**Kick-off memo: LED par light for indoor stages**

Bands, party hosts and hire firms want a colour wash light that one person can carry, set up and aim. We plan to build 20,000 a year. Processes and suppliers are open.

**Light.** One round, evenly mixed wash in any colour or white, 35 to 50 degrees wide at half intensity. At least 90 W must go into the LEDs at full white, continuously, in air at 40 °C.

**Power and safety.** 100 to 240 V mains, at most 160 W. Indoor use, IP20: a 12 mm finger must reach nothing live.

**Leads.** Customers keep their own: an IEC C13 mains lead, an IEC link lead to the next light, and 3-pin XLR leads in and out for DMX. Allow for plugs 65 mm long; XLR plugs are 19 mm thick. All must come out by hand.

**Control.** DMX. The address is set on the light itself, which must also run alone and follow music.

**Standing and aiming.** The same light stands on the floor or hangs from a truss clamp with an M10 bolt, with no parts to swap. Standing, with leads plugged in, it aims from level to straight up without tools. Tightened by hand to 2 N·m, it must not slip. It must not tip on a 5 degree slope at any aim.

**Hanging.** The clamp point carries 120 N without lasting bend. A separate safety wire, up to 6 mm thick, must hold the lamp even if the aiming fixings come undone; allow 300 N.

**Size and mass.** At most 3.5 kg. Packed, it fits a box of 280 x 230 x 310 mm inside.

**Service.** Power electronics and wearing parts must come out without disturbing the optics.

## Design

**What the brief asks in numbers**

Three demands shape the light. About 100 W of LEDs leaves roughly 85 W of heat in a box that a hand can lift. The head must turn with its rear towards the floor while 65 mm plugs stand out of it. One stand must serve both floor and truss.

**Eighteen small sources**

I choose four-colour LEDs rated at 8 W. Twelve would each take 7.5 W to reach 90 W, almost their limit. Eighteen dies of each colour at 0.5 A take 18 x 0.5 x (2.2 + 3 x 3.2) V = 106 W, or 5.9 W per LED. They sit in rings of six and twelve, at radii of 34 and 67 mm.

Each LED has its own acrylic lens, 25.2 mm across. A convex pocket roof gathers the forward light, a cone reflects the side light, and shallow flutes blend the colours. A black polycarbonate holder centres the lens on the LED. The steel face plate has 24 mm openings, smaller than the lens rims, so a loose lens cannot fall out.

**Getting 85 W out**

Without a fan, 85 W at a 37 K rise and about 6 W/m²K needs 0.38 m² of surface. The die-cast sink has 48 fins, 30 mm high, with about 0.13 m² in all. So an 80 mm fan blows on them. A sheet-steel carrier closes the barrel round the fan, so that it draws from the rear slots and not from its own warm exhaust. A film guide keeps the air between the fins.

The LED board could be the weak link. Through an area four times an 8 mm LED body, 1.6 mm FR4 passes heat at about 27 K/W; 4.7 W would add some 125 K above the sink. So the board has an aluminium core, 1.6 mm thick in all, with copper on one side and no plated holes. Its insulating layer, 0.1 mm at 1 W/mK, takes 2 K/W under each LED body and the grease about 0.5 K/W, so 4.7 W adds some 12 K.

**A housing that opens sideways**

A one-piece drum cast along the beam would need slides for its side slots and pivot bosses. I split it on the plane of the beam instead. Both halves are the same aluminium casting, one turned over, and its slots, screw wells and bosses all open along the pivot axis. Each edge pair has clear holes on one side and tapped spigots on the other. The wall is 2.4 mm. Slots are 5.2 mm wide nominally and stay under 6 mm at the throat with draft.

**Room for plugs under the head**

The pivot stands 154 mm above the floor. Sockets flush with the rear panel would face the floor from 63 mm, less than one plug. Sinking them 28 mm puts their faces 63 mm behind the pivot and leaves 91 mm: a 65 mm plug and 26 mm for the cord to turn. Over each XLR socket the recess reaches up in a bay 17 mm wide, leaving 21 mm above the plug for a finger on the latch.

**Two yokes, one stand**

A single strap yoke cannot stand, and a floor plate would be in the way on a truss. Two steel yokes on the same pivots spread into an A. They touch the floor 57 mm to one side of the pivot and 87 mm to the other. Folded, the inner nests in the outer. Its base is stepped up 7.5 mm, which leaves 17.5 mm between the bases for the clamp's nut, washer and thread end.

Both straps are S355, 22 mm wide. The inner is 2.5 mm thick; the outer, which carries the clamp, is 3 mm. Each knob's M8 bolt passes through both yokes into a rivet nut in the housing and squeezes a rubber washer. At 2 N·m it pulls with about 1 kN. Even if all of that landed on the nut's flange, at 6 mm radius and 0.15 friction, two sides would hold 1.8 N·m. The head, 2.7 kg with its centre about 30 mm ahead of the pivot, needs 0.8 N·m. Aimed straight up on a smooth floor, the light also pushes the yokes apart with 32 N x 0.087 m x 57/144 = 1.1 N·m; the nylon washers between them grip at about the same radius as the flanges and hold about as much.

The safety wire goes to an 8 mm thick eye cast on the housing, so it bypasses knobs and yokes.

**How 20,000 a year are made**

- Shells and sink are die cast in A380, then drilled and tapped. They need draft and even walls; the sink is also faced flat for the board.
- Lenses, holders, rear panel and knobs are injection moulded. Holder hooks have windows under them, so the tool needs no slides.
- Face plate and carrier are blanked in one stroke from 1 mm steel.
- Yokes are pierced, cropped and bent at a 5 mm inside radius, twice the inner one's thickness and 1.7 times the outer one's.
- Badges, films and rubber washers are cut on steel rules; the boards are etched and assembled by machine.
- Bought: LEDs, fan, 150 W open-frame supply, sockets, spacers and fasteners.

**Order of assembly**

1. Fit pivot nuts, badges and earth leads to the shells.
2. Screw the LED board to the greased sink and add the optics.
3. Add guide, carrier, fan, supply and driver board behind the sink.
4. Lay this engine in one shell, drive two sink screws, close with the other shell and four screws, then drive the last two sink screws.
5. Fit the face plate, join the earth leads, plug in and close the rear panel.
6. Add rubber washers, inner yoke, spacing washers, outer yoke and knobs.

**Check against the brief**

- **Beam 35 to 50 degrees, evenly mixed:** to be tested; the lens is shaped for 42.
- **90 W continuous at 40 °C:** by estimate; still to be measured. The drive gives 106 W. At about 20 W/m²K with the fan, the sink runs 85 / (20 x 0.13) = 33 K above the air, and the board adds 12 K. That makes 85 °C under the LEDs, whose dies commonly bear 125 °C; on FR4 it would be near 200 °C. Acrylic commonly bears only some 80 °C in long use, and supply and driver warm the air before it reaches the sink. The lenses' temperature must therefore be worked out too; if it is too high, they must change to polycarbonate and be reshaped, as it bends light more.
- **100 to 240 V, 160 W:** the voltage is met, as the supply covers the range. The power is met by estimate: LEDs and fan take 106 + 2.4 = 108 W. With a driver and a supply of common efficiency, 90% and 88%, the light draws 108 / (0.9 x 0.88) = 136 W, within its rating of 144 W; to be measured. The limit of 160 W would allow 68% for the two together.
- **12 mm finger:** met, with slots under 6 mm. The supply is open behind them, so the light is for dry rooms only.
- **Leads:** the four sockets match. Release by hand is to be tested with the customers' plugs.
- **DMX, address, music:** four buttons, a window for a display and a hole for a microphone are provided; function to be tested. DMX timing needs a check when warm.
- **Level to straight up:** met. The head's 142 mm sweep clears the floor by 12 mm, and plugged leads have the 91 mm above.
- **No slip at 2 N·m:** 1.8 N·m against 0.8 for the head and 1.1 for the spread of the yokes, by estimate; to be tested.
- **5 degree slope:** the centre of mass may lie 57 - 154 x tan 5° = 43.5 mm ahead of the pivot, against about 30 estimated; to be tested.
- **120 N at the clamp:** met by estimate, even on a bare bolt. The base sees 4.4 N·m. Across the 11 mm hole a 2.5 mm strap has 11 x 2.5²/6 = 11.5 mm³, so about 385 MPa against a yield of 355; it would yield near 110 N. A clamp and washer that grip the full width would ease that, but a customer's own clamp may not. The outer yoke is therefore 3 mm thick: 11 x 3²/6 = 16.5 mm³ brings a bare bolt to about 267 MPa, for some 50 g more.
- **Safety wire:** the 9 mm hole takes 6 mm. I estimate 25 MPa in the eye's neck at 300 N; to be tested.
- **3.5 kg:** specified at 3.3 kg. The pieces tally at about 3.24 kg, without the leads inside the head and the small parts on the boards; to be weighed.
- **Box 280 x 230 x 310 mm:** met at 255 x 201 x 281 mm, with the beam pointing away from the folded bases.
- **Service:** met. Sixteen screws free the panel, both boards and the fan. The outer board screws lie beyond the rear mouth and are driven at a slant of about 11 degrees.

design.py (build123d, millimetres) builds the pieces and their assembly, and ends with product, the parts list, where each made piece names the folder of its shop programs. Its other words: bodies: what moves as one, the first standing still; joins: how the copies of a body hold; joints: a tree, each at 0 in the pose drawn; after: joints that move first; holds_by: the pair that keeps a setting, or hand, or load; lifted: off the floor for this move; stops: copies that meet at the end of a range; cables: drawn only; order: each copy with the way it comes from, and how far; show: about six seconds of the product at work; comes_out: pulls right out; yearly: how many are made in a year; spec: the ratings, loads, sizes and flows of such a product. Part 1 of 2:

FILE: design.py
"""LED PAR stage light, 18 x 8 W RGBW, standing on its two yokes."""
import functools
from math import acos, asin, atan2, cos, degrees, hypot, radians, sin, tan

from build123d import *


# Head: z is the beam, y the pivot axis, x is up, and the origin lies on the pivot.
TILT = 26
BARREL_R, WALL, BAND = 98, 2.4, 2.5  # four bands stand proud of the barrel
FRONT_Z, WAIST_Z, REAR_Z, TAPER, WAIST_R = 102, -2, -88, 15, 60
BAND_HALF = [(106, 36.5), (52, 30.5), (WAIST_Z, 28), (-49, 28.5), (-96, 31.5)]  # z, half width
RAMP = 2.4  # degrees of arc under a band's sloping side
MOUTH_R, REAR_MOUTH_R, RIM_T, RIM_SLOPE, DRAFT = 94, 67, 4, 8, 1.5
RIM_HOLE_R, RIM_HOLE_Z, RIM_HOLE_ANGLE, RIM_HOLE_D, RIM_HOLE_SINK = 96.5, FRONT_Z - 0.35, 18, 2.5, 3.6  # four small countersunk holes in the front rim
VENT_W, EDGE_R = 5.2, 0.8
SIDE_VENTS = [(49.5, 14.5), (39, 14), (28.5, 13.5)]  # z, degrees to each side of the pivot
CORNER_VENTS = [(75, 37, 65.5), (64.5, 22, 66), (54, 21.5, 66.5), (-48, 22.5, 63.5), (-59.5, 24, 61), (-71, 26, 54)]  # z, from, to
FEET, FOOT_H = [(30, 42), (53, 64)], 4  # bumpers on the rear rim: from x, to x
PAD_H, PAD_SHAPE = 1.2, [(31, 99.5), (25.5, 62.5), (0, 54.5)]  # half of the shield under the badge: x, z
BADGE_T, BADGE_INSET = 0.5, 1.5
BOSS_D, BOSS_Y, BOSS_T = 43, 103, 4
WELLS = [(92, 34.5), (71, -78.5)]  # x, z
WELL_D, WELL_FLOOR, SPIGOT_D, SPIGOT_H = 9.4, 6, 8, 1.5
LUG_ANGLES, REAR_LUG_ANGLES, LUG_T, LUG_DRAFT = (60, 120, 240, 300), (50, 130, 230, 310), 6, 0.6  # seats of the heat sink and the rear panel
EYE_X, EYE_Z, EYE_D, EYE_HOLE, EYE_T = 76.5, -98.5, 18, 9, 8  # each shell has an eye for the safety wire behind its rear rim
EARTH_Z, EARTH_Y, EARTH_BOSS_D, EARTH_THREAD, TAG_T, LOCK_T = -35, 78, 9, 8, 0.75, 0.9  # each shell's earth boss, its lug and lock washer
M3_CLEAR, M4_CLEAR = 3.4, 4.5

# Light engine
FACE_D, FACE_T, FACE_Z, OPENING_D = 186, 1, 100, 24
INNER_RING, OUTER_RING, STANDOFF_RING, STANDOFF_L = 34, 67, 80, 16
LENS_D, LENS_RIM, LENS_SHOULDER, LENS_H, LENS_FLAT, LENS_WELL_D, LENS_WELL_DEPTH = 25.2, 1.2, 10.3, 12.8, 12, 6.5, 4.5  # rim
POCKET_H, POCKET_SAG, CONE_FOOT, CONE_R = 4, 0.9, 3.8, 40  # these make a round beam of 42 degrees
FLUTES, FLUTE_PITCH, FLUTE_R, FLUTE_DEPTH, FLUTE_ANGLE = 17, 1.3, 1.8, 0.11, 60
LED_D, LED_H, LEAD_PITCH = 8, 2.7, 1.7
LENS_Z = LED_H + 0.3
HOLDER_H, HOLDER_BORE, HOLDER_FOOT, HOLDER_WALL = STANDOFF_L - 0.2, LENS_D + 0.2, 21, 1.2
HOOK_W, HOOK_GRIP, HOOK_SILL = 6, 0.35, 8.5  # two hooks snap over the lens's rim, each above a window
GATE_W, GATE_H, KEY_W, KEY_PITCH = 3.5, 2.3, 2, 6.5  # two ribs key the lens's flat, and the stub of its gate lies free between them
DISC_D, BOARD_T, ARRAY_SCREW_RING, SINK_SCREW_RING = 184, 1.6, 54, 87  # LED board and sink
NOTCH_ANGLE, NOTCH_R, NOTCH_W, WIRE_PAD_R, WIRE_PITCH = 210, 86, 22, 81.5, 3  # way of the harness
SINK_T, SINK_STOCK, FIN_H, FIN_TIP, FIN_DRAFT = 4, 0.5, 30, 1.5, 2
FINS = [(20, 88, 12, 15), (36, 75, 12, 0), (62, 85, 24, 7.5)]  # from radius, to radius, count, first angle
POST_D, POST_H, POST_RING, POST_THREAD, PILLAR_L = 6.5, FIN_H + 0.5, 70, 8, 25
FAN_POST_D, FAN_THREAD, ARRAY_BOSS_H, ARRAY_THREAD = 8, 11, 6, 6
GUIDE_D, GUIDE_T = 168, 0.5
ARRAY_Z = FACE_Z - STANDOFF_L
SINK_Z = ARRAY_Z - BOARD_T - SINK_T
GUIDE_Z = SINK_Z - POST_H - GUIDE_T
CARRIER_Z = SINK_Z - POST_H - PILLAR_L

# Carrier and rear panel, as seen from behind with y up
CARRIER_T, BAY_SPACER_L, SPACER_D, STUD_D, STUD_L, NUT_H = 1, 20, 4.2, 4, 15, 3.2
CARRIER_GAP, CARRIER_EAR, CARRIER_EARTH = 0.8, 54, (-58, 0)
CARRIER_D = 2 * (BARREL_R - WALL - CARRIER_GAP)
GROMMET_AT, GROMMET_HOLE, GROMMET_BORE, GROMMET_LIP, HARNESS_SLOT, HARNESS_WIRE = (-34, -78), 10, 7, 2, 6, 2
FAN_SIDE, FAN_T, FAN_PITCH, FAN_BORE, FAN_HUB, FAN_FLANGE, FAN_PLAY, FAN_NOTCH = 80, 25, 71.5, 76.4, 35, 4, 0.5, 8  # standard 80 mm fan
BAY_Y, BAY_PITCH, SUPPLY_SIZE, DRIVER_SIZE, INSULATOR_T = 44, (95.2, 44.5), (101.6, 50.8), (104, 54), 0.5  # 4 x 2 inch supply
PANEL_D, PANEL_T, PANEL_Z, PANEL_SCREW_RING, PANEL_DRAFT = 133, 2, -86, 61.5, 1
RECESS_SIZE, RECESS_CORNER, RECESS_Y, RECESS_DEPTH = (115, 37), 7, -11, 28  # sunk so far, plugs and cords clear floor and yokes at every tilt
LATCH_BAY_W, LATCH_BAY_H, LATCH_BAY_CORNER = 17, 12, 3  # at both ends the recess reaches up beside the control board, so that a finger frees the XLR plugs' latches
TAPPING_BOSS, TAPPING_PILOT, TAPPING_L, CONTROL_BOSS_H, XLR_BOSS_H = 6, 2.3, 9.5, 8.5, 5.5
CONTROL_SIZE, CONTROL_Y, CONTROL_PITCH = (74, 44), 33, (66, 36)
WINDOW_SIZE, WINDOW_T, WINDOW_CORNER = (57, 26), 0.5, 1.5
DISPLAY_Y, DISPLAY_SIZE, MIC_AT = 7, (50, 18), (31.5, 0)  # on the control board
BUTTONS, BUTTON_H, BUTTON_HOLE = [(x, -12) for x in (-21, -7, 7, 21)], 12, 4.5
INLET_AT, INLET_CUT, OUTLET_AT, OUTLET_CUT = (-14, RECESS_Y), (27.5, 32), (16, RECESS_Y), (24.5, 32)  # IEC 60320 C14 and sheet F
IEC_DEPTH, INLET_SHIFT, FLANGE_T = 24, 5, 3
XLR_AT, XLR_CUT, XLR_SCREWS, XLR_DEPTH = [(-43.5, RECESS_Y), (43.5, RECESS_Y)], 24, [(-9.5, 12), (9.5, -12)], 20  # XLR, D-size cut-out
DRIVER_PLUGS = {"led": (-24, -21), "power": (4, -21), "fan": (17, -21), "link": (39, 13)}
CONTROL_PLUGS = {"link": (10, -5.5), "dmx": (-18, -5.5)}
VH_PITCH, XH_PITCH = 3.96, 2.5
SOCKET_Z = PANEL_T - RECESS_DEPTH

# Stand
STRAP_W, INNER_T, OUTER_T, BEND_R, STRAP_END, STRAP_CROWN = 22, 2.5, 3, 5, 18, 16  # the truss clamp pulls on the outer strap
INNER_LEG, OUTER_LEG, STEP_H, STEP_HALF, STEP_RUN = 164, 177, 7.5, 42, 20
CLAMP_HOLE, PIVOT_HOLE, RIVET_NUT_HOLE = 11, 8.5, 11  # M10 truss clamp
WASHER_D, WASHER_BORE, WASHER_T = 38, 16.5, 2
YOKE_GAP = 1  # a washer keeps the yokes apart, so that they fold past each other
KNOB_D, KNOB_WAIST, KNOB_SCALLOP, KNOB_H, KNOB_WALL, HUB_D, HUB_H, BOLT_L = 49, 13, 17.5, 16, 2.2, 19, 6.5, 30
KNOB_CROWN_R, DIMPLE_R, DIMPLE_DEPTH = 250, 30, 0.8
INNER_HALF = BOSS_Y + WASHER_T + INNER_T
OUTER_HALF = INNER_HALF + YOKE_GAP + OUTER_T
INNER_LEAN = 24
PIVOT_Z = INNER_LEG * cos(radians(INNER_LEAN)) + STRAP_W / 2 * sin(radians(INNER_LEAN))
OUTER_LEAN = degrees(acos(PIVOT_Z / hypot(OUTER_LEG, STRAP_W / 2)) + atan2(STRAP_W / 2, OUTER_LEG))

UP, DOWN = (Align.CENTER, Align.CENTER, Align.MIN), (Align.CENTER, Align.CENTER, Align.MAX)


def polar(r, angle):
    return r * cos(radians(angle)), r * sin(radians(angle))


def grid(pitch, centre=(0, 0)):
    return [(centre[0] + i * pitch[0] / 2, centre[1] + j * pitch[1] / 2) for i in (-1, 1) for j in (-1, 1)]


def across(y):
    """A sketch plane square to the pivot axis: its x is the head's z, its y the head's x."""
    return Plane.ZX.offset(y)


LEDS = [(INNER_RING, 60 * k) for k in range(6)] + [(OUTER_RING, 15 + 30 * k) for k in range(12)]
LENSES = [polar(*led) for led in LEDS]
STANDOFFS = [(0, 0)] + [polar(STANDOFF_RING, 30 + 120 * k) for k in range(3)]
ARRAY_SCREWS = [polar(ARRAY_SCREW_RING, 60 * k) for k in range(6)]  # every LED lies 20 from one of them
SINK_SCREWS = [polar(SINK_SCREW_RING, a) for a in LUG_ANGLES]
POSTS = [polar(POST_RING, a) for a in LUG_ANGLES]
RIM_HOLES = [polar(RIM_HOLE_R, 90 + s * RIM_HOLE_ANGLE) for s in (-1, 1)]
REAR_LUGS = [polar(PANEL_SCREW_RING, a) for a in REAR_LUG_ANGLES]
PILLARS, PANEL_SCREWS = [(y, x) for x, y in POSTS], [(y, x) for x, y in REAR_LUGS]
FAN_SCREWS = grid((FAN_PITCH, FAN_PITCH))
BAY_SPACERS = grid(BAY_PITCH, (0, BAY_Y)) + grid(BAY_PITCH, (0, -BAY_Y))
CONTROL_BOSSES = grid(CONTROL_PITCH, (0, CONTROL_Y))
SOCKET_SCREWS = [(x + u, y + v) for x, y in XLR_AT for u, v in XLR_SCREWS]
FACE_HOLES = [(OPENING_D, LENSES), (M3_CLEAR, STANDOFFS)]
DISC_HOLES = [(M3_CLEAR, STANDOFFS + ARRAY_SCREWS), (M4_CLEAR, SINK_SCREWS)]
GUIDE_HOLES = [(FAN_BORE, [(0, 0)]), (M4_CLEAR, FAN_SCREWS), (POST_D + 1, POSTS)]
INSULATOR_HOLES = [(SPACER_D + 0.6, BAY_SPACERS[:4])]
CARRIER_HOLES = [(M3_CLEAR, PILLARS), (SPACER_D, BAY_SPACERS), (STUD_D, [CARRIER_EARTH])]


def radius_at(z):
    return BARREL_R - max(WAIST_Z - z, 0) * tan(radians(TAPER))


def outside(edges, proud=0):
    """Those that lie on the barrel's skin, or on a band so far proud of it."""
    return [edge for edge in edges for x, y, z in [edge.center()] if hypot(x, y) > radius_at(z) + proud - 0.5]


def barrel(grow):
    """Cylinder and cone, blended at the waist, their radius larger by grow."""
    front, rear = FRONT_Z + 2, REAR_Z - 2
    with BuildPart() as body:
        with BuildSketch(Plane.XZ) as profile:
            Polygon((0, rear), (radius_at(rear) + grow, rear), (BARREL_R + grow, WAIST_Z), (BARREL_R + grow, front), (0, front), align=None)
            fillet(profile.vertices().sort_by(Axis.Y)[2], WAIST_R + grow)
        revolve(axis=Axis.Z)
    return body.part.rotate(Axis.Z, -90)


def banded_barrel(inset):
    """The barrel with its four waisted bands; with an inset, the room inside it."""
    with BuildPart() as band:
        for stretch in (BAND_HALF[:3], BAND_HALF[2:]):
            for z, half in stretch:
                r = radius_at(z) - inset
                angle = degrees(asin((half - inset / 2) / (r + BAND)))
                top, foot = Vector(polar(r + BAND, angle)), Vector(polar(r, angle + RAMP))
                high, low = top + (top - foot), foot + (foot - top)
                with BuildSketch(Plane.XY.offset(z)):
                    Polygon((low.X, -low.Y), (high.X, -high.Y), (r + 8, 0), (high.X, high.Y), (low.X, low.Y), align=None)
            loft()
        add(barrel(BAND - inset), mode=Mode.INTERSECT)
    return barrel(-inset) + [band.part.rotate(Axis.Z, a) for a in (0, 90, 180)]


def between_rims(inset, slope):
    """All that lies between the conical faces of the front and the rear rim."""
    fall = 30 * tan(radians(slope))
    front, rear = FRONT_Z - inset, REAR_Z + inset
    with BuildPart() as body:
        with BuildSketch(Plane.XZ):
            Polygon((0, rear), (REAR_MOUTH_R, rear), (REAR_MOUTH_R + 30, rear + fall), (MOUTH_R + 30, 0), (MOUTH_R + 30, front - fall), (MOUTH_R, front), (0, front), align=None)
        revolve(axis=Axis.Z)
    return body.part.rotate(Axis.Z, -90)


def shield(inset=0):
    with BuildSketch() as outline:
        Polygon(*[(z, -x) for x, z in PAD_SHAPE[:2]], *[(z, x) for x, z in PAD_SHAPE[::-1]], align=None)
        if inset:
            offset(amount=-inset, kind=Kind.INTERSECTION)
    return outline.sketch


def vent(z, start, end, r):
    """A slot that opens along the pivot axis, with draft."""
    a, b = (Vector(*polar(r, 90 - angle), z) for angle in (start, end))
    chord = (b - a).normalized()
    with BuildPart() as slot:
        for y in (-14, 14):
            grow = 2 * y * tan(radians(DRAFT))
            with BuildSketch(Plane((a + b) / 2 + (0, y, 0), chord, (-chord.Y, chord.X, 0))):
                SlotOverall((b - a).length + grow, VENT_W + grow)
        loft()
    return slot.part


def lug(at, z, nose):
    """A seat that reaches in from the wall along the pivot axis, with the least draft on its two faces."""
    with BuildPart() as seat:
        with BuildSketch(Plane.XY.offset(z - 1)):
            with Locations(at):
                Circle(nose)
                Polygon((-nose, 0), (nose, 0), (nose + 1, 30), (-nose - 1, 30), align=None)
        extrude(amount=LUG_T + 2)
        with BuildSketch(Plane.YZ):
            with Locations((at[1] + 4, z + LUG_T / 2)):
                Trapezoid(LUG_T + 60 * tan(radians(LUG_DRAFT)), 60, 90 - LUG_DRAFT, rotation=90)
        extrude(amount=BARREL_R, both=True, mode=Mode.INTERSECT)
    return seat.part


@functools.cache
def shell_room():
    """The inside of a shell, open at both ends."""
    with BuildPart() as room:
        add(banded_barrel(WALL) & between_rims(RIM_T, 2 * RIM_SLOPE))
        with Locations(Pos(0, 0, FRONT_Z - RIM_T - 1) * Rot(0, 0, -90)):
            Cylinder(MOUTH_R, 40, align=UP)
        with Locations(Pos(0, 0, REAR_Z + RIM_T + 1) * Rot(0, 0, -90)):
            Cylinder(REAR_MOUTH_R, 40, align=DOWN)
        with BuildSketch(across(BOSS_Y - BOSS_T)):
            Circle(BOSS_D / 2 - WALL)
        extrude(amount=-16, taper=-5)
        fillet(room.faces().sort_by(Axis.Y)[-1].edges(), 0.6)
        split(bisect_by=across(0))
        with BuildSketch(across(0)):  # screw bosses
            with Locations(*[(z, s * (x + 5)) for x, z in WELLS for s in (-1, 1)]):
                SlotCenterToCenter(10, WELL_D + 2 * WALL, rotation=90)
        extrude(amount=60, taper=-DRAFT, mode=Mode.SUBTRACT)
        with BuildSketch(across(EARTH_Y)):
            with Locations((EARTH_Z, 0)):
                Circle(EARTH_BOSS_D / 2)
        extrude(amount=20, taper=-DRAFT, mode=Mode.SUBTRACT)
        add([lug(at, SINK_Z - LUG_T, 6) for at in SINK_SCREWS[:2]] + [lug(at, PANEL_Z, 4.5) for at in REAR_LUGS[:2]], mode=Mode.SUBTRACT)
        with BuildSketch(across(0)):  # sockets for the other shell's spigots
            with Locations(*[(z, x) for x, z in WELLS]):
                Circle(SPIGOT_D / 2 + 0.2)
        extrude(amount=SPIGOT_H + 0.3, taper=10)
    return room.part


@functools.cache
def shell_casting():
    with BuildPart() as feet:
        with BuildSketch(Plane.XZ):
            Polygon((REAR_MOUTH_R - 1, REAR_Z - FOOT_H), (REAR_MOUTH_R + 5, REAR_Z - FOOT_H + 1), (REAR_MOUTH_R + 7, REAR_Z + 2), (REAR_MOUTH_R - 1, REAR_Z + 2), align=None)
        revolve(axis=Axis.Z, revolution_arc=180)
        with BuildSketch(across(0)):
            for start, end in FEET:
                with Locations(*[(REAR_Z, s * (start + end) / 2) for s in (-1, 1)]):
                    Trapezoid(end - start + 8, 4 * FOOT_H, 70, rotation=90)
        extrude(amount=BARREL_R - 20, taper=DRAFT, mode=Mode.INTERSECT)
    with BuildPart() as pad:
        with BuildSketch(across(BARREL_R + BAND + 2 * PAD_H)):
            add(shield())
        extrude(amount=-12, taper=-3)
        add(barrel(BAND + PAD_H), mode=Mode.INTERSECT)
    with BuildPart() as eye:
        with BuildSketch(across(0)):
            with Locations((EYE_Z, EYE_X)):
                Circle(EYE_D / 2)
                reach = REAR_Z + 3 - EYE_Z
                Polygon((0, -EYE_D / 2 + 0.1), (reach, -EYE_D / 2 + 0.1), (reach, 1), polar(EYE_D / 2 - 0.1, 50), align=None)
                Circle(EYE_HOLE / 2, mode=Mode.SUBTRACT)
        extrude(amount=EYE_T, taper=DRAFT)
        fillet(eye.faces().sort_by(Axis.Y)[-1].inner_wires()[0].edges(), 1.5)
    with BuildPart() as shell:
        add(banded_barrel(0) & between_rims(0, RIM_SLOPE))
        split(bisect_by=across(0))
        rim = shell.faces().filter_by(GeomType.CONE).sort_by(Axis.Z)[-1]
        fillet(outside(rim.edges()), EDGE_R)
        add([pad.part, feet.part, eye.part])
        with BuildSketch(across(BOSS_Y)):
            Circle(BOSS_D / 2)
        extrude(amount=-14, taper=-8)
        fillet(shell.faces().sort_by(Axis.Y)[-1].edges(), 1.5)
        add(shell_room(), mode=Mode.SUBTRACT)
        with BuildSketch(across(0)):
            with Locations(*[(z, -x) for x, z in WELLS]):
                Circle(SPIGOT_D / 2)
        extrude(amount=-SPIGOT_H, taper=10)
        with BuildSketch(across(WELL_FLOOR)):
            with Locations(*[Pos(z, s * x) * Rot(0, 0, -90 * s) for x, z in WELLS for s in (-1, 1)]):
                Circle(WELL_D / 2)
        extrude(amount=60, taper=-DRAFT, mode=Mode.SUBTRACT)
        fillet(outside(shell.edges(Select.NEW)), EDGE_R)
        for proud, slots in ((BAND, [(z, -half, half) for z, half in SIDE_VENTS]), (0, CORNER_VENTS + [(z, -b, -a) for z, a, b in CORNER_VENTS])):
            add([vent(z, a, b, radius_at(z) + proud) for z, a, b in slots], mode=Mode.SUBTRACT)
            fillet(outside(shell.edges(Select.NEW), proud), EDGE_R)
    return shell.part


def make_shell():
    """Half of the housing. Two alike close on each other: clear holes on one edge, tapped spigots on the other."""
    with BuildPart() as shell:
        add(shell_casting())
        with Locations(across(WELL_FLOOR)):
            with Locations(*[(z, x) for x, z in WELLS]):
                Hole(M4_CLEAR / 2, WELL_FLOOR + SPIGOT_H)
            with Locations(*[(z, -x) for x, z in WELLS]):
                Hole(4 / 2, WELL_FLOOR + SPIGOT_H)
        with Locations(across(BOSS_Y)):
            Hole(RIVET_NUT_HOLE / 2, BOSS_T + 1)
        with Locations(across(EARTH_Y).location * Pos(EARTH_Z, 0)):
            Hole(4 / 2, EARTH_THREAD)
            Hole(3.3 / 2, EARTH_THREAD + 2)
        with Locations(*[(x, y, SINK_Z) for x, y in SINK_SCREWS[:2]]):
            Hole(4 / 2, LUG_T + 1)
        with Locations(*[(x, y, PANEL_Z) for x, y in REAR_LUGS[:2]]):
            Cylinder(3 / 2, LUG_T + 1, align=UP, mode=Mode.SUBTRACT)
        with Locations(*[(x, y, RIM_HOLE_Z) for x, y in RIM_HOLES]):
            CounterSinkHole(RIM_HOLE_D / 2, RIM_HOLE_SINK / 2, RIM_T + 2, 90)
    return shell.part


def make_badge():
    with BuildPart() as badge:
        with BuildSketch(across(BARREL_R - 10)):
            add(shield(BADGE_INSET))
        extrude(amount=20)
        add(barrel(BAND + PAD_H + BADGE_T), mode=Mode.INTERSECT)
        add(barrel(BAND + PAD_H), mode=Mode.SUBTRACT)
    return badge.part


def plate(outline, holes, thickness):
    with BuildPart() as flat:
        with BuildSketch():
            add(outline)
            for d, places in holes:
                with Locations(*places):
                    Circle(d / 2, mode=Mode.SUBTRACT)
        extrude(amount=thickness)
    return flat.part


def make_face_plate():
    return plate(Circle(FACE_D / 2), FACE_HOLES, FACE_T)


def make_lens():
    """A collimator: a pocket with a convex roof over the LED, a cone that reflects inside, a well and shallow flutes in its face. The flat on its rim keys it."""
    rim, face, well, floor = LENS_SHOULDER + LENS_RIM, LENS_FLAT - 0.1, LENS_WELL_D / 2, LENS_H - LENS_WELL_DEPTH
    with BuildPart() as lens:
        with BuildSketch(Plane.XZ):
            with BuildLine():
                Polyline((LENS_D / 2 - 1, LENS_SHOULDER), (LENS_D / 2, LENS_SHOULDER), (LENS_D / 2, rim), (face, rim), (face, LENS_H), (well, LENS_H), (well - 0.3, floor),
                         (0, floor), (0, POCKET_H - POCKET_SAG))
                TangentArc((0, POCKET_H - POCKET_SAG), (well - 0.2, POCKET_H), tangent=(1, 0))
                Polyline((well - 0.2, POCKET_H), (well, 0), (CONE_FOOT, 0))
                RadiusArc((CONE_FOOT, 0), (LENS_D / 2 - 1, LENS_SHOULDER), -CONE_R)
            make_face()
        revolve(axis=Axis.Z)
        split(bisect_by=Plane.YZ.offset(LENS_FLAT), keep=Keep.BOTTOM)
        with Locations((LENS_FLAT - 0.25, 0, LENS_SHOULDER)):  # the gate's land
            Box(0.5, GATE_W, GATE_H, align=UP)
        with BuildSketch(Plane.YZ):
            with Locations((0, LENS_H - FLUTE_DEPTH + FLUTE_R)):
                with GridLocations(FLUTE_PITCH, 0, FLUTES, 1):
                    Circle(FLUTE_R)
        extrude(amount=LENS_D / 2, both=True, mode=Mode.SUBTRACT)
    return lens.part

def make_lens_holder():
    """A cup that the LED's body centres."""
    seat, bore, foot, w = LENS_Z + LENS_SHOULDER, HOLDER_BORE / 2, HOLDER_FOOT / 2, HOLDER_WALL
    catch, tip = seat + LENS_RIM, LENS_D / 2 - HOOK_GRIP
    with BuildPart() as holder:
        with BuildSketch(Plane.XZ):
            Polygon((LED_D / 2 + 0.15, w), (foot - w - 0.1, w), (foot - w, 0), (foot, 0), (bore + 0.15, seat - w), (bore + w, seat - w), (bore + w + 0.1, HOLDER_H), (bore + 0.05, HOLDER_H),
                    (bore, seat), (bore - 0.9, seat), (foot - 0.8, 2 * w), (LED_D / 2 + 0.15, 2 * w), align=None)
        revolve(axis=Axis.Z)
        with Locations((LENS_FLAT + 0.6, 0, seat)):
            with GridLocations(0, KEY_PITCH, 1, 2):
                Box(1, KEY_W, HOLDER_H - seat, align=UP)
        with Locations((0, 0, HOOK_SILL)):
            Box(HOOK_W, 2 * LENS_D, catch - HOOK_SILL, align=UP, mode=Mode.SUBTRACT)
        with BuildSketch(Plane.YZ):
            Polygon((tip, catch), (bore + 0.3, catch), (bore + 0.3, HOLDER_H), (bore + 0.05, HOLDER_H), (tip, catch + 0.4), align=None)
            mirror(about=Plane.YZ)
        extrude(amount=HOOK_W / 2, both=True)
    return holder.part


def notch():
    """The harness passes LED board and heat sink here."""
    with BuildSketch() as gap:
        with PolarLocations(NOTCH_R + 10, 1, NOTCH_ANGLE):
            RectangleRounded(20, NOTCH_W, 2)
    return gap.sketch


def make_led_board():
    """It has an aluminium core and lies on the sink in thermal grease. Copper on one side only, and no plated holes."""
    return plate(Circle(DISC_D / 2) - notch(), DISC_HOLES, BOARD_T)


def sink_casting(stock=0):
    """Its fins point to -z; the LED board lies on z = SINK_T, which is cast with stock and faced."""
    root, flare = FIN_TIP + 2 * FIN_H * tan(radians(FIN_DRAFT)), tan(radians(DRAFT))
    with BuildPart() as sink:
        Cone(DISC_D / 2 - SINK_T * flare, DISC_D / 2 + stock * flare, SINK_T + stock, align=UP)
        with BuildSketch():
            add(notch())
        extrude(amount=SINK_T + stock, taper=DRAFT, mode=Mode.SUBTRACT)
        with BuildSketch():
            for start, end, count, angle in FINS:
                with PolarLocations((start + end) / 2, count, angle):
                    SlotOverall(end - start, root)
        extrude(amount=-FIN_H, taper=FIN_DRAFT)
        for places, d, height in ((POSTS, POST_D, POST_H), (FAN_SCREWS, FAN_POST_D, POST_H), (ARRAY_SCREWS, POST_D, ARRAY_BOSS_H)):
            with Locations(*places):
                Cone(d / 2, d / 2 + height * flare, height, align=DOWN)
        back = sink.faces().filter_by(Plane.XY).sort_by(SortBy.AREA)[-2]
        fillet([edge for root in back.inner_wires() for edge in root.edges()], 0.8)
    return sink.part


def make_heat_sink():
    with BuildPart() as sink:
        add(sink_casting())
        with Locations((0, 0, SINK_T)):
            with Locations(*STANDOFFS):
                Hole(3 / 2, SINK_T)
            with Locations(*ARRAY_SCREWS):
                Hole(3 / 2, ARRAY_THREAD)
                Hole(2.5 / 2, ARRAY_THREAD + 2)
            with Locations(*SINK_SCREWS):
                Hole(M4_CLEAR / 2, SINK_T)
        for places, d, core, thread in ((POSTS, 3, 2.5, POST_THREAD), (FAN_SCREWS, 4, 3.3, FAN_THREAD)):
            with Locations(*[(x, y, -POST_H) for x, y in places]):
                Cone(d / 2 + 0.25, d / 2, 0.25, align=UP, mode=Mode.SUBTRACT)
                Cylinder(d / 2, thread, align=UP, mode=Mode.SUBTRACT)
                Cylinder(core / 2, thread + 2, align=UP, mode=Mode.SUBTRACT)
    return sink.part


def make_air_guide():
    """Film between fan and fins: the air must run through the fins to their ends.."""
    return plate(Circle(GUIDE_D / 2), GUIDE_HOLES, GUIDE_T)


def fan_opening():
    """The fan comes out through it to the rear; its leads lie in the notch."""
    with BuildSketch() as opening:
        Rectangle(FAN_SIDE + 2 * FAN_PLAY, FAN_SIDE + 2 * FAN_PLAY)
        with Locations((FAN_SIDE / 2 + FAN_PLAY, 0)):
            Rectangle(FAN_NOTCH, FAN_NOTCH)
        fillet(opening.vertices(), 1.5)
    return opening.sketch


def make_carrier():
    """It fills the barrel and its hollow bands, so that the fan draws from the rear slots. The finished harness is laid in from the rim."""
    x, y = GROMMET_AT
    with BuildSketch() as sheet:
        with PolarLocations(0, 2, 0, 180):
            Rectangle(2 * CARRIER_D, CARRIER_EAR)
        Circle(CARRIER_D / 2 + BAND, mode=Mode.INTERSECT)
        Circle(CARRIER_D / 2)
        with Locations(GROMMET_AT):
            Circle(GROMMET_HOLE / 2, mode=Mode.SUBTRACT)
            Rectangle(2 * GROMMET_HOLE, HARNESS_SLOT, degrees(atan2(y, x)), align=(Align.MIN, Align.CENTER), mode=Mode.SUBTRACT)
        fillet(sheet.vertices(), 0.8)
        add(fan_opening(), mode=Mode.SUBTRACT)
    return plate(sheet.sketch, CARRIER_HOLES, CARRIER_T)


def make_insulator():
    """Film under the power supply, cut back round the fan."""
    with BuildSketch() as film:
        with Locations((0, BAY_Y - 1)):
            RectangleRounded(SUPPLY_SIZE[0] + 6, SUPPLY_SIZE[1] + 7, 4)
        add(fan_opening(), mode=Mode.SUBTRACT)
    return plate(film.sketch, INSULATOR_HOLES, INSULATOR_T)


def make_driver_board():
    return plate(Rectangle(*DRIVER_SIZE), [(3.2, grid(BAY_PITCH))], BOARD_T)


def make_control_board():
    return plate(Rectangle(*CONTROL_SIZE), [(3.2, grid(CONTROL_PITCH))], BOARD_T)


def recess(grow):
    """The pocket in which the four sockets stand, with a bay over each XLR's latch; its walls and floor moved outward by grow."""
    width, height = RECESS_SIZE
    with BuildPart() as pocket:
        with BuildSketch(Plane.XY.offset(SOCKET_Z - grow)) as floor:
            with Locations((0, RECESS_Y + LATCH_BAY_H / 2)):
                Rectangle(width + 2 * grow, height + LATCH_BAY_H + 2 * grow)
            with Locations((0, RECESS_Y + height + grow)):
                RectangleRounded(width - 2 * (LATCH_BAY_W + grow), height, LATCH_BAY_CORNER - grow, mode=Mode.SUBTRACT)
            rows = floor.vertices().group_by(Axis.Y)
            fillet(rows[0] + rows[-1], RECESS_CORNER + grow)
        extrude(amount=RECESS_DEPTH + grow, taper=-PANEL_DRAFT)
        fillet(pocket.faces().sort_by(Axis.Z)[0].edges(), 0.5 + grow / 2)
    return pocket.part


def make_rear_panel():
    """Its back lies on z = 0, with bosses for the control board and for the screws of the DMX sockets.."""
    with BuildPart() as panel:
        Cylinder(PANEL_D / 2, PANEL_T, align=UP)
        add(recess(PANEL_T))
        add(recess(0), mode=Mode.SUBTRACT)
        for places, z, height in ((CONTROL_BOSSES, 0, CONTROL_BOSS_H), (SOCKET_SCREWS, SOCKET_Z - PANEL_T, XLR_BOSS_H)):
            with Locations(*[(x, y, z) for x, y in places]):
                Cone(TAPPING_BOSS / 2, TAPPING_BOSS / 2 + height * tan(radians(PANEL_DRAFT)), height, align=DOWN)
        with Locations(*[(x, y, -CONTROL_BOSS_H) for x, y in CONTROL_BOSSES]):
            Cone(TAPPING_PILOT / 2 + 0.1, TAPPING_PILOT / 2, CONTROL_BOSS_H, align=UP, mode=Mode.SUBTRACT)
        for d, places in ((M3_CLEAR, PANEL_SCREWS), (TAPPING_PILOT, SOCKET_SCREWS), (XLR_CUT, XLR_AT), (BUTTON_HOLE, [(x, CONTROL_Y + y) for x, y in [*BUTTONS, MIC_AT]])):
            with Locations(*places):
                Hole(d / 2)
        with BuildSketch(Plane.XY.offset(PANEL_T)):
            for size, at in ((DISPLAY_SIZE, (0, CONTROL_Y + DISPLAY_Y)), (INLET_CUT, INLET_AT), (OUTLET_CUT, OUTLET_AT)):
                with Locations(at):
                    RectangleRounded(*size, WINDOW_CORNER)
        extrude(amount=-RECESS_DEPTH - PANEL_T, mode=Mode.SUBTRACT)
    return panel.part


def make_display_window():
    return plate(RectangleRounded(*WINDOW_SIZE, WINDOW_CORNER), [], WINDOW_T)


def yoke_line(half, leg, step, t):
    """Corners of a strap's middle line, from one end to the other: y, z."""
    y, z = half - t / 2, t / 2 - leg
    side = [(y, STRAP_END), (y, z)] + ([(STEP_HALF + STEP_RUN, z), (STEP_HALF, z + step)] if step else [])
    return [(-y, z) for y, z in side] + side[::-1]


def yoke(half, leg, step, t):
    with BuildPart() as strap:
        with BuildSketch(Plane.YZ):
            with BuildLine():
                FilletPolyline(*yoke_line(half, leg, step, t), radius=BEND_R + t / 2)
                offset(amount=t / 2)
            make_face()
        extrude(amount=STRAP_W / 2, both=True)
        with BuildSketch(Plane.XZ):
            with Locations((0, STRAP_END - STRAP_CROWN)):
                Circle(STRAP_CROWN)
                Rectangle(2 * STRAP_CROWN, 2 * leg, align=(Align.CENTER, Align.MAX))
            Circle(PIVOT_HOLE / 2, mode=Mode.SUBTRACT)
        extrude(amount=half + 1, both=True, mode=Mode.INTERSECT)
        Hole(CLAMP_HOLE / 2)
    return strap.part


def make_inner_yoke():
    return yoke(INNER_HALF, INNER_LEG, STEP_H, INNER_T)


def make_outer_yoke():
    return yoke(OUTER_HALF, OUTER_LEG, 0, OUTER_T)


def make_friction_washer():
    return plate(Circle(WASHER_D / 2), [(WASHER_BORE, [(0, 0)])], WASHER_T)


def lobes(inset):
    with BuildSketch() as star:
        Circle(KNOB_D / 2 - inset)
        with PolarLocations(KNOB_WAIST + KNOB_SCALLOP, 4, 45):
            Circle(KNOB_SCALLOP + inset, mode=Mode.SUBTRACT)
        fillet(star.vertices(), 3.2 - inset)
    return star.sketch


def make_knob():
    """Moulded over the head of its bolt; the hub's face is z = 0."""
    with BuildPart() as knob:
        with BuildSketch(Plane.XY.offset(HUB_H)):
            add(lobes(0))
        with BuildSketch(Plane.XY.offset(KNOB_H + 1)):
            add(lobes(0.3))
        loft()
        with Locations((0, 0, KNOB_H - KNOB_CROWN_R)):
            Sphere(KNOB_CROWN_R, rotation=(90, 0, 0), mode=Mode.INTERSECT)
        fillet(knob.faces().sort_by(Axis.Z)[-1].edges(), 2)
        with Locations((0, 0, KNOB_H - DIMPLE_DEPTH + DIMPLE_R)):
            Sphere(DIMPLE_R, rotation=(90, 0, 0), mode=Mode.SUBTRACT)
        with BuildSketch(Plane.XY.offset(HUB_H)):  # cored from behind
            add(lobes(KNOB_WALL))
        with BuildSketch(Plane.XY.offset(KNOB_H - 3.5)):
            add(lobes(KNOB_WALL + 0.15))
        loft(mode=Mode.SUBTRACT)
        Cone(HUB_D / 2, HUB_D / 2 + 0.4, KNOB_H - 2, align=UP)
        with Locations((0, 0, HUB_H)):
            add(make_knob_bolt(), mode=Mode.SUBTRACT)
    return knob.part


# Bought parts: mounting sizes as sold, small details left off
def hexagon(flats, height):
    with BuildPart() as prism:
        with BuildSketch():
            RegularPolygon(flats / 2, 6, major_radius=False)
        extrude(amount=height)
    return prism.part


def make_knob_bolt():
    with BuildPart() as bolt:
        add(hexagon(13, 5.3))
        Cylinder(4, BOLT_L, align=DOWN)
    return bolt.part


def make_nut(d, flats, height):
    return hexagon(flats, height) - Cylinder(d / 2, height, align=UP)


def make_pan_screw(d, length, head_d, head_h):
    with BuildPart() as screw:
        Cylinder(head_d / 2, head_h, align=UP)
        fillet(screw.edges().sort_by(Axis.Z)[-1], head_h / 2)
        Cylinder(d / 2, length, align=DOWN)
        with Locations((0, 0, head_h)):
            with PolarLocations(0, 2, 0, 180):
                Box(d, d / 4, head_h, mode=Mode.SUBTRACT)
    return screw.part


def make_standoff(length):
    return hexagon(5.5, length) + Cylinder(1.5, 6, align=DOWN) - Pos(0, 0, length) * Cylinder(1.5, 6, align=DOWN)


def make_clinch_spacer(length):
    return plate(Circle(SPACER_D / 2), [(3, [(0, 0)])], length)


def make_lock_washer():
    return plate(Circle(7.6 / 2), [(4.1, [(0, 0)])], LOCK_T)


def make_yoke_washer():
    return plate(Circle(16 / 2), [(8.4, [(0, 0)])], YOKE_GAP)


def make_grommet():
    with BuildPart() as grommet:
        with Locations((0, 0, -GROMMET_LIP), (0, 0, CARRIER_T)):
            Cylinder(GROMMET_HOLE / 2 + 2, GROMMET_LIP, align=UP)
        Cylinder(GROMMET_HOLE / 2, CARRIER_T, align=UP)
        Hole(GROMMET_BORE / 2)
    return grommet.part


def make_cable_tie():
    """Drawn tight round the seven leads of the LED harness."""
    bundle = 1.5 * HARNESS_WIRE
    with BuildPart() as tie:
        Cylinder(bundle + 1, 2.5, align=UP)
        with Locations((0, bundle + 2.3)):
            Box(5, 3.6, 4.7, align=UP)
        Hole(bundle)
    return tie.part


def make_earth_stud():
    return Cylinder(STUD_D / 2, STUD_L, align=UP)


def make_earth_lug():
    with BuildPart() as tag:
        with BuildSketch():
            Circle(4)
            Rectangle(7, 2.8, align=(Align.MIN, Align.CENTER))
            Circle(4.3 / 2, mode=Mode.SUBTRACT)
        extrude(amount=TAG_T)
        with BuildSketch(Plane.YZ.offset(6.2)):
            with Locations((0, 1.65)):
                Circle(1.65)
                Circle(0.9, mode=Mode.SUBTRACT)
        extrude(amount=4.8)
    return tag.part


def make_rivet_nut():
    """As set: its neck has folded into a collar behind the boss."""
    with BuildPart() as nut:
        with BuildSketch(Plane.XZ):
            Polygon((4.5, 1.5), (8, 1.5), (8, 0), (5.5, 0), (5.5, -BOSS_T), (7.4, -BOSS_T), (7.4, -5.6), (5.45, -5.6), (5.45, -13.9), (4, -13.9), (4, -5.9), (4.5, -5.9), align=None)
        revolve(axis=Axis.Z)
    return nut.part


def make_led():
    with BuildPart() as led:
        Cylinder(LED_D / 2, LED_H, align=UP)
        with Locations((0, 0, LED_H)):
            Sphere(2.6)
        with GridLocations(LEAD_PITCH, 0, 4, 1):
            Box(0.9, 14.5, 0.3, align=UP)
    return led.part


def make_button():
    with BuildPart() as switch:
        Box(6, 6, 3.5, align=UP)
        Cylinder(3.5 / 2, BUTTON_H, align=UP)
        with GridLocations(0, 4.5, 1, 2):
            Box(9, 0.7, 0.3, align=UP)
    return switch.part


def make_fan_frame():
    """The inlet is at z = 0; the air leaves past the struts at z = -FAN_T."""
    with BuildPart() as frame:
        with BuildSketch(Plane.XY, Plane.XY.offset(FAN_FLANGE - FAN_T)):
            RectangleRounded(FAN_SIDE, FAN_SIDE, 3.5)
        extrude(amount=-FAN_FLANGE)
        Cylinder(FAN_SIDE / 2 - 0.2, FAN_T, align=DOWN)
        Hole(FAN_BORE / 2)
        with Locations(*FAN_SCREWS):
            Cylinder(7.5 / 2, FAN_T, align=DOWN)
            Hole(4.3 / 2)
        with BuildSketch(Plane.XY.offset(-FAN_T)):
            Circle(FAN_HUB / 2)
            with PolarLocations(0, 2, 0, 180):
                Rectangle(FAN_BORE + 1, 4)
        extrude(amount=3)
    return frame.part


def make_fan_rotor():
    with BuildPart() as rotor:
        with Locations((0, 0, -0.5)):
            Cylinder(FAN_HUB / 2, FAN_T - 3.9, align=DOWN)
        with Locations((0, 0, -11)):
            with PolarLocations(26, 7):
                Box(19, 21, 1.2, rotation=(45, 0, 0))
    return rotor.part


def make_power_supply():
    """Board, transformer, cooling plates, capacitors and plugs; mains at -x, 24 V at +x."""
    with BuildPart() as supply:
        Box(*SUPPLY_SIZE, BOARD_T, align=UP)
        with Locations(*grid(BAY_PITCH)):
            Hole(3.2 / 2)
        for x, y, size in ((10, 0, (26, 28, 26)), (-8, 0, (3, 42, 27)), (27, 0, (3, 42, 27)), (-30, -12, (14, 14, 18)), (-46, 0, (7, 12, 9)), (46, 0, (7, 12, 9))):
            with Locations((x, y, BOARD_T)):
                Box(*size, align=UP)
        for x, y, r in ((-24, 10, 9), (35.5, -8, 5), (35.5, 8, 5)):
            with Locations((x, y, BOARD_T)):
                Cylinder(r, 24, align=UP)
    return supply.part


IEC_PINS = [(-2, -7), (-2, 7), (2, 0)]  # live, neutral, earth on the outlet
INLET_PINS = [(y, x + INLET_SHIFT) for x, y in IEC_PINS]
XLR_PINS = [(-4, 0), (4, 0), (0, -4)]  # ground, data minus, data plus on the male; the female is its mirror image


def iec_socket(cut, width, pins):
    """Flange, body, three tabs and two clips that spring out behind the panel; the flange's back is z = 0."""
    with BuildPart() as socket:
        with BuildSketch():
            RectangleRounded(width, cut[1] + 4, 2)
        extrude(amount=FLANGE_T)
        with BuildSketch():
            RectangleRounded(cut[0] - 0.4, cut[1] - 0.4, 2.3)
        extrude(amount=-IEC_DEPTH)
        with Locations(*[(x, y, -IEC_DEPTH) for x, y in pins]):
            Box(4.8, 0.8, 8, align=DOWN)
        with BuildSketch(Plane.YZ):
            with Locations((cut[1] / 2, -PANEL_T - 0.1)):
                Polygon((-0.5, 0), (-0.5, -7), (0.8, 0), align=None)
            mirror(about=Plane.YZ)
        extrude(amount=4, both=True)
    return socket.part


def iec_outline(grow):
    w, h = 8 + grow, 12 + grow
    return [(-w, -h), (w - 5, -h), (w, 5 - h), (w, h - 5), (w - 5, h), (-w, h)]


def make_mains_inlet():
    with BuildPart() as inlet:
        add(iec_socket(INLET_CUT, 31, INLET_PINS))
        with BuildSketch(Plane((0, INLET_SHIFT, FLANGE_T))):
            Polygon(*iec_outline(0.3), rotation=90, align=None)
        extrude(amount=-16.5, mode=Mode.SUBTRACT)
        with Locations(*[(x, y, 1) for x, y in INLET_PINS]):
            Box(2, 4, 15, align=DOWN)
        with BuildSketch(Plane.XY.offset(FLANGE_T)):  # the fuse's drawer
            with Locations((0, -10.2)):
                Rectangle(24, 8)
                Rectangle(23, 7, mode=Mode.SUBTRACT)
        extrude(amount=-1.5, mode=Mode.SUBTRACT)
    return inlet.part


def make_mains_outlet():
    with BuildPart() as outlet:
        add(iec_socket(OUTLET_CUT, 27, IEC_PINS))
        with BuildSketch(Plane.XY.offset(FLANGE_T)):
            Polygon(*iec_outline(2.5), align=None)
            Polygon(*iec_outline(-0.3), align=None, mode=Mode.SUBTRACT)
            with Locations(*IEC_PINS):
                Rectangle(5, 2.4)
        extrude(amount=-16.5, mode=Mode.SUBTRACT)
    return outlet.part


def make_xlr(male):
    with BuildPart() as socket:
        with BuildSketch():
            RectangleRounded(26, 31, 3.4)
        extrude(amount=FLANGE_T)
        Cylinder(XLR_CUT / 2 - 0.2, XLR_DEPTH, align=DOWN)
        with Locations(*[(x, y, FLANGE_T) for x, y in XLR_SCREWS]):
            Hole(M3_CLEAR / 2, FLANGE_T)
        with BuildSketch(Plane.XY.offset(FLANGE_T)):
            Circle(9.8)
            if not male:
                Circle(7.8, mode=Mode.SUBTRACT)
            with Locations(*XLR_PINS):
                Circle(1.2, mode=Mode.SUBTRACT if male else Mode.ADD)
        extrude(amount=-18, mode=Mode.SUBTRACT)
        with Locations(*[(x, y, -XLR_DEPTH) for x, y in XLR_PINS]):
            Cylinder(1.2, 5, align=DOWN)
    return socket.part


# Where things stand
PIVOT = Pos(0, 0, PIVOT_Z)
HEAD = PIVOT * Rot(0, TILT - 90, 0)
HALVES = [HEAD * Rot(0, 0, 180), HEAD]  # near, far
SIDES = [PIVOT * Rot(90, 0, 0), PIVOT * Rot(-90, 0, 0)]
CARRIER, PANEL = (HEAD * Plane((0, 0, z), (0, 1, 0), (0, 0, -1)).location for z in (CARRIER_Z, PANEL_Z))
SUPPLY, DRIVER = CARRIER * Pos(0, BAY_Y, BAY_SPACER_L), CARRIER * Pos(0, -BAY_Y, BAY_SPACER_L)
CONTROL = PANEL * Pos(0, CONTROL_Y, -CONTROL_BOSS_H - BOARD_T)
FAN = CARRIER * Pos(0, 0, CARRIER_Z - GUIDE_Z + FAN_T)
FLIP = Rot(180, 0, 0)
STUD = CARRIER * Pos(*CARRIER_EARTH, CARRIER_T)
SECOND_LUG = STUD * Pos(0, 0, TAG_T + LOCK_T + NUT_H)
EARTHS = [STUD * Rot(0, 0, -90), SECOND_LUG * Pos(0, 0, TAG_T) * Rot(0, 0, -120),  # the lugs under each lock washer: the inlet's, the near shell's on the stud, one in each shell
          *[half * across(EARTH_Y).location * Pos(EARTH_Z, 0) * Rot(0, 180, 0) for half in HALVES]]
LUGS = [*EARTHS, SECOND_LUG * Rot(0, 0, 90)]  # and the far shell's on the stud


def at(frame, places, z):
    return [frame * Pos(x, y, z) for x, y in places]

if __name__ == "__main__":
    shell, badge, washer, knob, bolt, rivet_nut = make_shell(), make_badge(), make_friction_washer(), make_knob(), make_knob_bolt(), make_rivet_nut()
    lens, holder, led, yoke_washer = make_lens(), make_lens_holder(), make_led(), make_yoke_washer()
    earth_lug, lock_washer, earth_screw, bay_spacer = make_earth_lug(), make_lock_washer(), make_pan_screw(4, 8, 8, 3.1), make_clinch_spacer(BAY_SPACER_L)
    m3_screw, panel_screw, m4_screw, fan_screw = make_pan_screw(3, 6, 5.6, 2.4), make_pan_screw(3, 8, 5.6, 2.4), make_pan_screw(4, 12, 8, 3.1), make_pan_screw(4, 35, 8, 3.1)
    tapping_screw, m4_nut = make_pan_screw(2.9, TAPPING_L, 5.5, 2.4), make_nut(4, 7, NUT_H)
    button, standoff, pillar = make_button(), make_standoff(STANDOFF_L), make_standoff(PILLAR_L)
    assembly = Compound(children=[
        PIVOT * Rot(0, INNER_LEAN, 0) * make_inner_yoke(),  # Inner yoke-1
        PIVOT * Rot(0, -OUTER_LEAN, 0) * make_outer_yoke(),  # Outer yoke-1
        *[side * Pos(0, 0, BOSS_Y) * washer for side in SIDES],  # Friction washer
        *[side * Pos(0, 0, INNER_HALF) * yoke_washer for side in SIDES],  # Yoke washer
        *[side * Pos(0, 0, OUTER_HALF) * knob for side in SIDES],  # Knob
        *[side * Pos(0, 0, OUTER_HALF + HUB_H) * bolt for side in SIDES],  # Knob bolt
        *[side * Pos(0, 0, BOSS_Y) * rivet_nut for side in SIDES],  # Pivot nut
        *[half * shell for half in HALVES],  # Shell
        *[half * badge for half in HALVES],  # Badge
        *[half * across(WELL_FLOOR).location * Pos(z, x) * m4_screw for half in HALVES for x, z in WELLS],  # Shell screw
        HEAD * Pos(0, 0, FACE_Z) * make_face_plate(),  # Face plate-1
        *[place * m3_screw for place in at(HEAD, STANDOFFS, FACE_Z + FACE_T)],  # Face screw
        *[place * Rot(0, 0, FLUTE_ANGLE) * lens for place in at(HEAD, LENSES, ARRAY_Z + LENS_Z)],  # Lens
        *[place * Rot(0, 0, FLUTE_ANGLE) * holder for place in at(HEAD, LENSES, ARRAY_Z)],  # Lens holder
        *[HEAD * Rot(0, 0, a) * Pos(r, 0, ARRAY_Z) * led for r, a in LEDS],  # LED
        *[place * standoff for place in at(HEAD, STANDOFFS, ARRAY_Z)],  # Standoff
        *[place * m3_screw for place in at(HEAD, ARRAY_SCREWS, ARRAY_Z)],  # Array screw
        HEAD * Pos(0, 0, ARRAY_Z - BOARD_T) * make_led_board(),  # LED board-1
        HEAD * Pos(0, 0, SINK_Z) * make_heat_sink(),  # Heat sink-1
        *[place * m4_screw for place in at(HEAD, SINK_SCREWS, ARRAY_Z)],  # Sink screw
        HEAD * Pos(0, 0, GUIDE_Z) * make_air_guide(),  # Air guide-1
        *[place * pillar for place in at(CARRIER, PILLARS, -PILLAR_L)],  # Pillar
        CARRIER * make_carrier(),  # Carrier-1
        *[place * m3_screw for place in at(CARRIER, PILLARS, CARRIER_T)],  # Carrier screw
        FAN * make_fan_frame(),  # Fan frame-1
        FAN * make_fan_rotor(),  # Fan rotor-1
        *[place * fan_screw for place in at(FAN, FAN_SCREWS, 0)],  # Fan screw
        *[place * bay_spacer for place in at(CARRIER, BAY_SPACERS, 0)],  # Carrier spacer
        CARRIER * Pos(*GROMMET_AT) * make_grommet(),  # Grommet-1
        CARRIER * Pos(*GROMMET_AT, -GROMMET_LIP) * Rot(0, 180, 0) * make_cable_tie(),  # Cable tie-1
        CARRIER * Pos(0, 0, CARRIER_T) * make_insulator(),  # Insulator-1
        SUPPLY * make_power_supply(),  # Power supply-1
        DRIVER * make_driver_board(),  # Driver board-1
        *[place * m3_screw for place in at(CARRIER, BAY_SPACERS, BAY_SPACER_L + BOARD_T)],  # Board screw
        PANEL * make_rear_panel(),  # Rear panel-1
        *[place * panel_screw for place in at(PANEL, PANEL_SCREWS, PANEL_T)],  # Panel screw
        CONTROL * make_control_board(),  # Control board-1
        *[place * button for place in at(CONTROL, BUTTONS, BOARD_T)],  # Button
        *[place * FLIP * tapping_screw for place in at(CONTROL, grid(CONTROL_PITCH), 0)],  # Control screw
        PANEL * Pos(0, CONTROL_Y + DISPLAY_Y, PANEL_T) * make_display_window(),  # Display window-1
        PANEL * Pos(*INLET_AT, SOCKET_Z) * make_mains_inlet(),  # Mains inlet-1
        PANEL * Pos(*OUTLET_AT, SOCKET_Z) * make_mains_outlet(),  # Mains outlet-1
        PANEL * Pos(*XLR_AT[0], SOCKET_Z) * make_xlr(True),  # DMX input-1
        PANEL * Pos(*XLR_AT[1], SOCKET_Z) * make_xlr(False),  # DMX output-1
        *[place * tapping_screw for place in at(PANEL, SOCKET_SCREWS, SOCKET_Z + FLANGE_T)],  # Socket screw
        CARRIER * Pos(*CARRIER_EARTH) * make_earth_stud(),  # Earth stud-1
        *[place * earth_lug for place in LUGS],  # Earth lug
        *[place * Pos(0, 0, TAG_T) * lock_washer for place in EARTHS],  # Lock washer
        *[place * Pos(0, 0, TAG_T + LOCK_T) * m4_nut for place in EARTHS[:2]],  # Earth nut
        *[place * Pos(0, 0, TAG_T + LOCK_T) * earth_screw for place in EARTHS[2:]],  # Earth screw
    ])


def copies(name, count):
    return [f"{name}-{k + 1}" for k in range(count)]


def standoff_entry(length):
    return {"bought": f"steel hexagon spacer M3 x {length}, with a stud of 6", "material": "steel", "finish": "blackened steel",
            "threads": [{"male": True, "d": 3, "pitch": 0.5, "from": [0, 0, 0], "to": [0, 0, -6]}, {"male": False, "d": 3, "pitch": 0.5, "from": [0, 0, length], "to": [0, 0, length - 6]}]}


def point(frame, x, y, z):
    return list((frame * Pos(x, y, z)).position)


def way(frame, x, y, z):
    return list((frame * Pos(x, y, z)).position - frame.position)


BLACK = "#16171c paint"
MADE = {
    "Shell": ("aluminium A380", BLACK), "Badge": ("PC", "#050508 plastic"), "Face plate": ("steel DC01", BLACK),
    "Lens": ("acrylic", "clear"), "Lens holder": ("PC", "black plastic"), "LED board": ("aluminium-core circuit board", "black"),
    "Heat sink": ("aluminium A380", BLACK), "Air guide": ("PC V0", "black plastic"), "Carrier": ("steel DC01", BLACK),
    "Insulator": ("PC V0", "black plastic"), "Driver board": ("FR4", "green"), "Control board": ("FR4", "green"),
    "Rear panel": ("PC-ABS V0", "#16171c plastic"), "Display window": ("PC", "clear"), "Inner yoke": ("structural steel S355", BLACK),
    "Outer yoke": ("structural steel S355", BLACK), "Friction washer": ("rubber EPDM", "black rubber"), "Knob": ("PA6-GF30", "#1b1c21 plastic"),
}
M3_SCREW, M4_SCREW = {"bought": "ISO7045 M3x6"}, {"bought": "ISO7045 M4x12"}  # these and the spacers' studs go in with thread glue
TAPPING_SCREW = {"bought": f"TAPPING 2.9x{TAPPING_L}"}
FAN_UNIT = {"bought": "axial fan 80 x 80 x 25, closed corners, 24 V 2.4 W, 64 m3/h", "material": "PBT-GF30", "finish": "black plastic"}
SOCKET = {"material": "PA6", "finish": "black plastic", "grams": 18}
BOUGHT = {
    "Knob bolt": {"bought": f"ISO4017 M8x{BOLT_L}"},
    "Pivot nut": {"bought": "blind rivet nut M8, flat head, sheet 3-5.5, steel", "material": "zinc steel", "finish": "zinc steel", "grams": 7.3, "set": True,
                  "threads": [{"male": False, "d": 8, "pitch": 1.25, "from": [0, 0, -5.9], "to": [0, 0, -13.9]}]},
    "Shell screw": {**M4_SCREW, "finish": "blackened steel"}, "Sink screw": M4_SCREW,
    "Yoke washer": {"bought": "plastic washer M8, 8.4 x 16 x 1, thin, nylon", "material": "PA66", "finish": "black plastic"},
    "Face screw": {**M3_SCREW, "finish": "blackened steel"}, "Panel screw": {"bought": "ISO7045 M3x8", "finish": "blackened steel"},
    "Array screw": M3_SCREW, "Carrier screw": M3_SCREW, "Board screw": M3_SCREW, "Fan screw": {"bought": "ISO7045 M4x35"},
    "Control screw": TAPPING_SCREW, "Socket screw": {**TAPPING_SCREW, "finish": "blackened steel"},
    "Carrier spacer": {"bought": f"STANDOFF M3x{BAY_SPACER_L}"},
    "Earth stud": {"bought": f"STUD M4x{STUD_L}"}, "Earth nut": {"bought": "ISO4032 M4"}, "Earth screw": {"bought": "ISO7045 M4x8"},
    "Lock washer": {"bought": "spring lock washer M4, DIN 127 B, 4.1 x 7.6 x 0.9", "material": "zinc steel", "finish": "zinc steel"},
    "Grommet": {"bought": "rubber grommet for a 10 mm hole, 10 x 7, 1 mm panel", "material": "rubber", "finish": "black rubber", "flexible": True},  # comes threaded on the harness
    "Cable tie": {"bought": "cable tie 2.5 x 100, nylon, 80 N", "material": "PA66", "finish": "black plastic", "flexible": True},  # grips the harness and bears on its grommet
    "Earth lug": {"bought": "crimp ring terminal M4, bare, 0.5-1.5 mm2", "material": "copper, tinned", "finish": "tin"},
    "Standoff": standoff_entry(STANDOFF_L), "Pillar": standoff_entry(PILLAR_L),
    "LED": {"bought": "power LED RGBW, 8 W, 8 leads, 4 dies of 700 mA", "material": "copper slug, silicone dome", "finish": "#e0203c plastic", "grams": 0.6},
    "Button": {"bought": f"push button 6 x 6, {BUTTON_H} high, surface mount", "material": "PA6", "finish": "black plastic"},
    "Fan frame": {**FAN_UNIT, "grams": 43.5}, "Fan rotor": {**FAN_UNIT, "grams": 30},
    "Power supply": {"bought": "open frame power supply 100-240 V to 24 V, 6.3 A, 150 W, 4 x 2 inch, with its own fuse", "material": "circuit board", "finish": "green circuit board", "grams": 200},  # earthed through its mounting holes
    "Mains inlet": {"bought": "IEC appliance inlet C14, 10 A, with fuse T 6.3 A, snap-in, 2 mm panel", **SOCKET},  # the fuse also carries the lights that are chained on
    "Mains outlet": {"bought": "IEC appliance outlet sheet F, 10 A, snap-in, 2 mm panel", **SOCKET},
    "DMX input": {"bought": "XLR panel connector, 3 pins, male, D size", **SOCKET},
    "DMX output": {"bought": "XLR panel connector, 3 pins, female, D size", **SOCKET},
}

BEAM, BACK = way(HEAD, 0, 0, 1), way(HEAD, 0, 0, -1)
OUT, IN = (0, 0, 1), (0, 0, -1)


def wire(d, colour, *stops):
    """A lead inside the head. Each stop: a frame, a point and a direction in it."""
    return {"d": d, "finish": f"{colour} plastic", "through": [["head", point(frame, *p), way(frame, *toward)] for frame, p, toward in stops]}


def pin(plug, k, count, pitch, z=BOARD_T):
    return plug[0] + (k - (count - 1) / 2) * pitch, plug[1], z


def tab(socket, k):
    x, y = (INLET_PINS if socket == INLET_AT else IEC_PINS)[k]
    return socket[0] + x, socket[1] + y, SOCKET_Z - IEC_DEPTH - 7
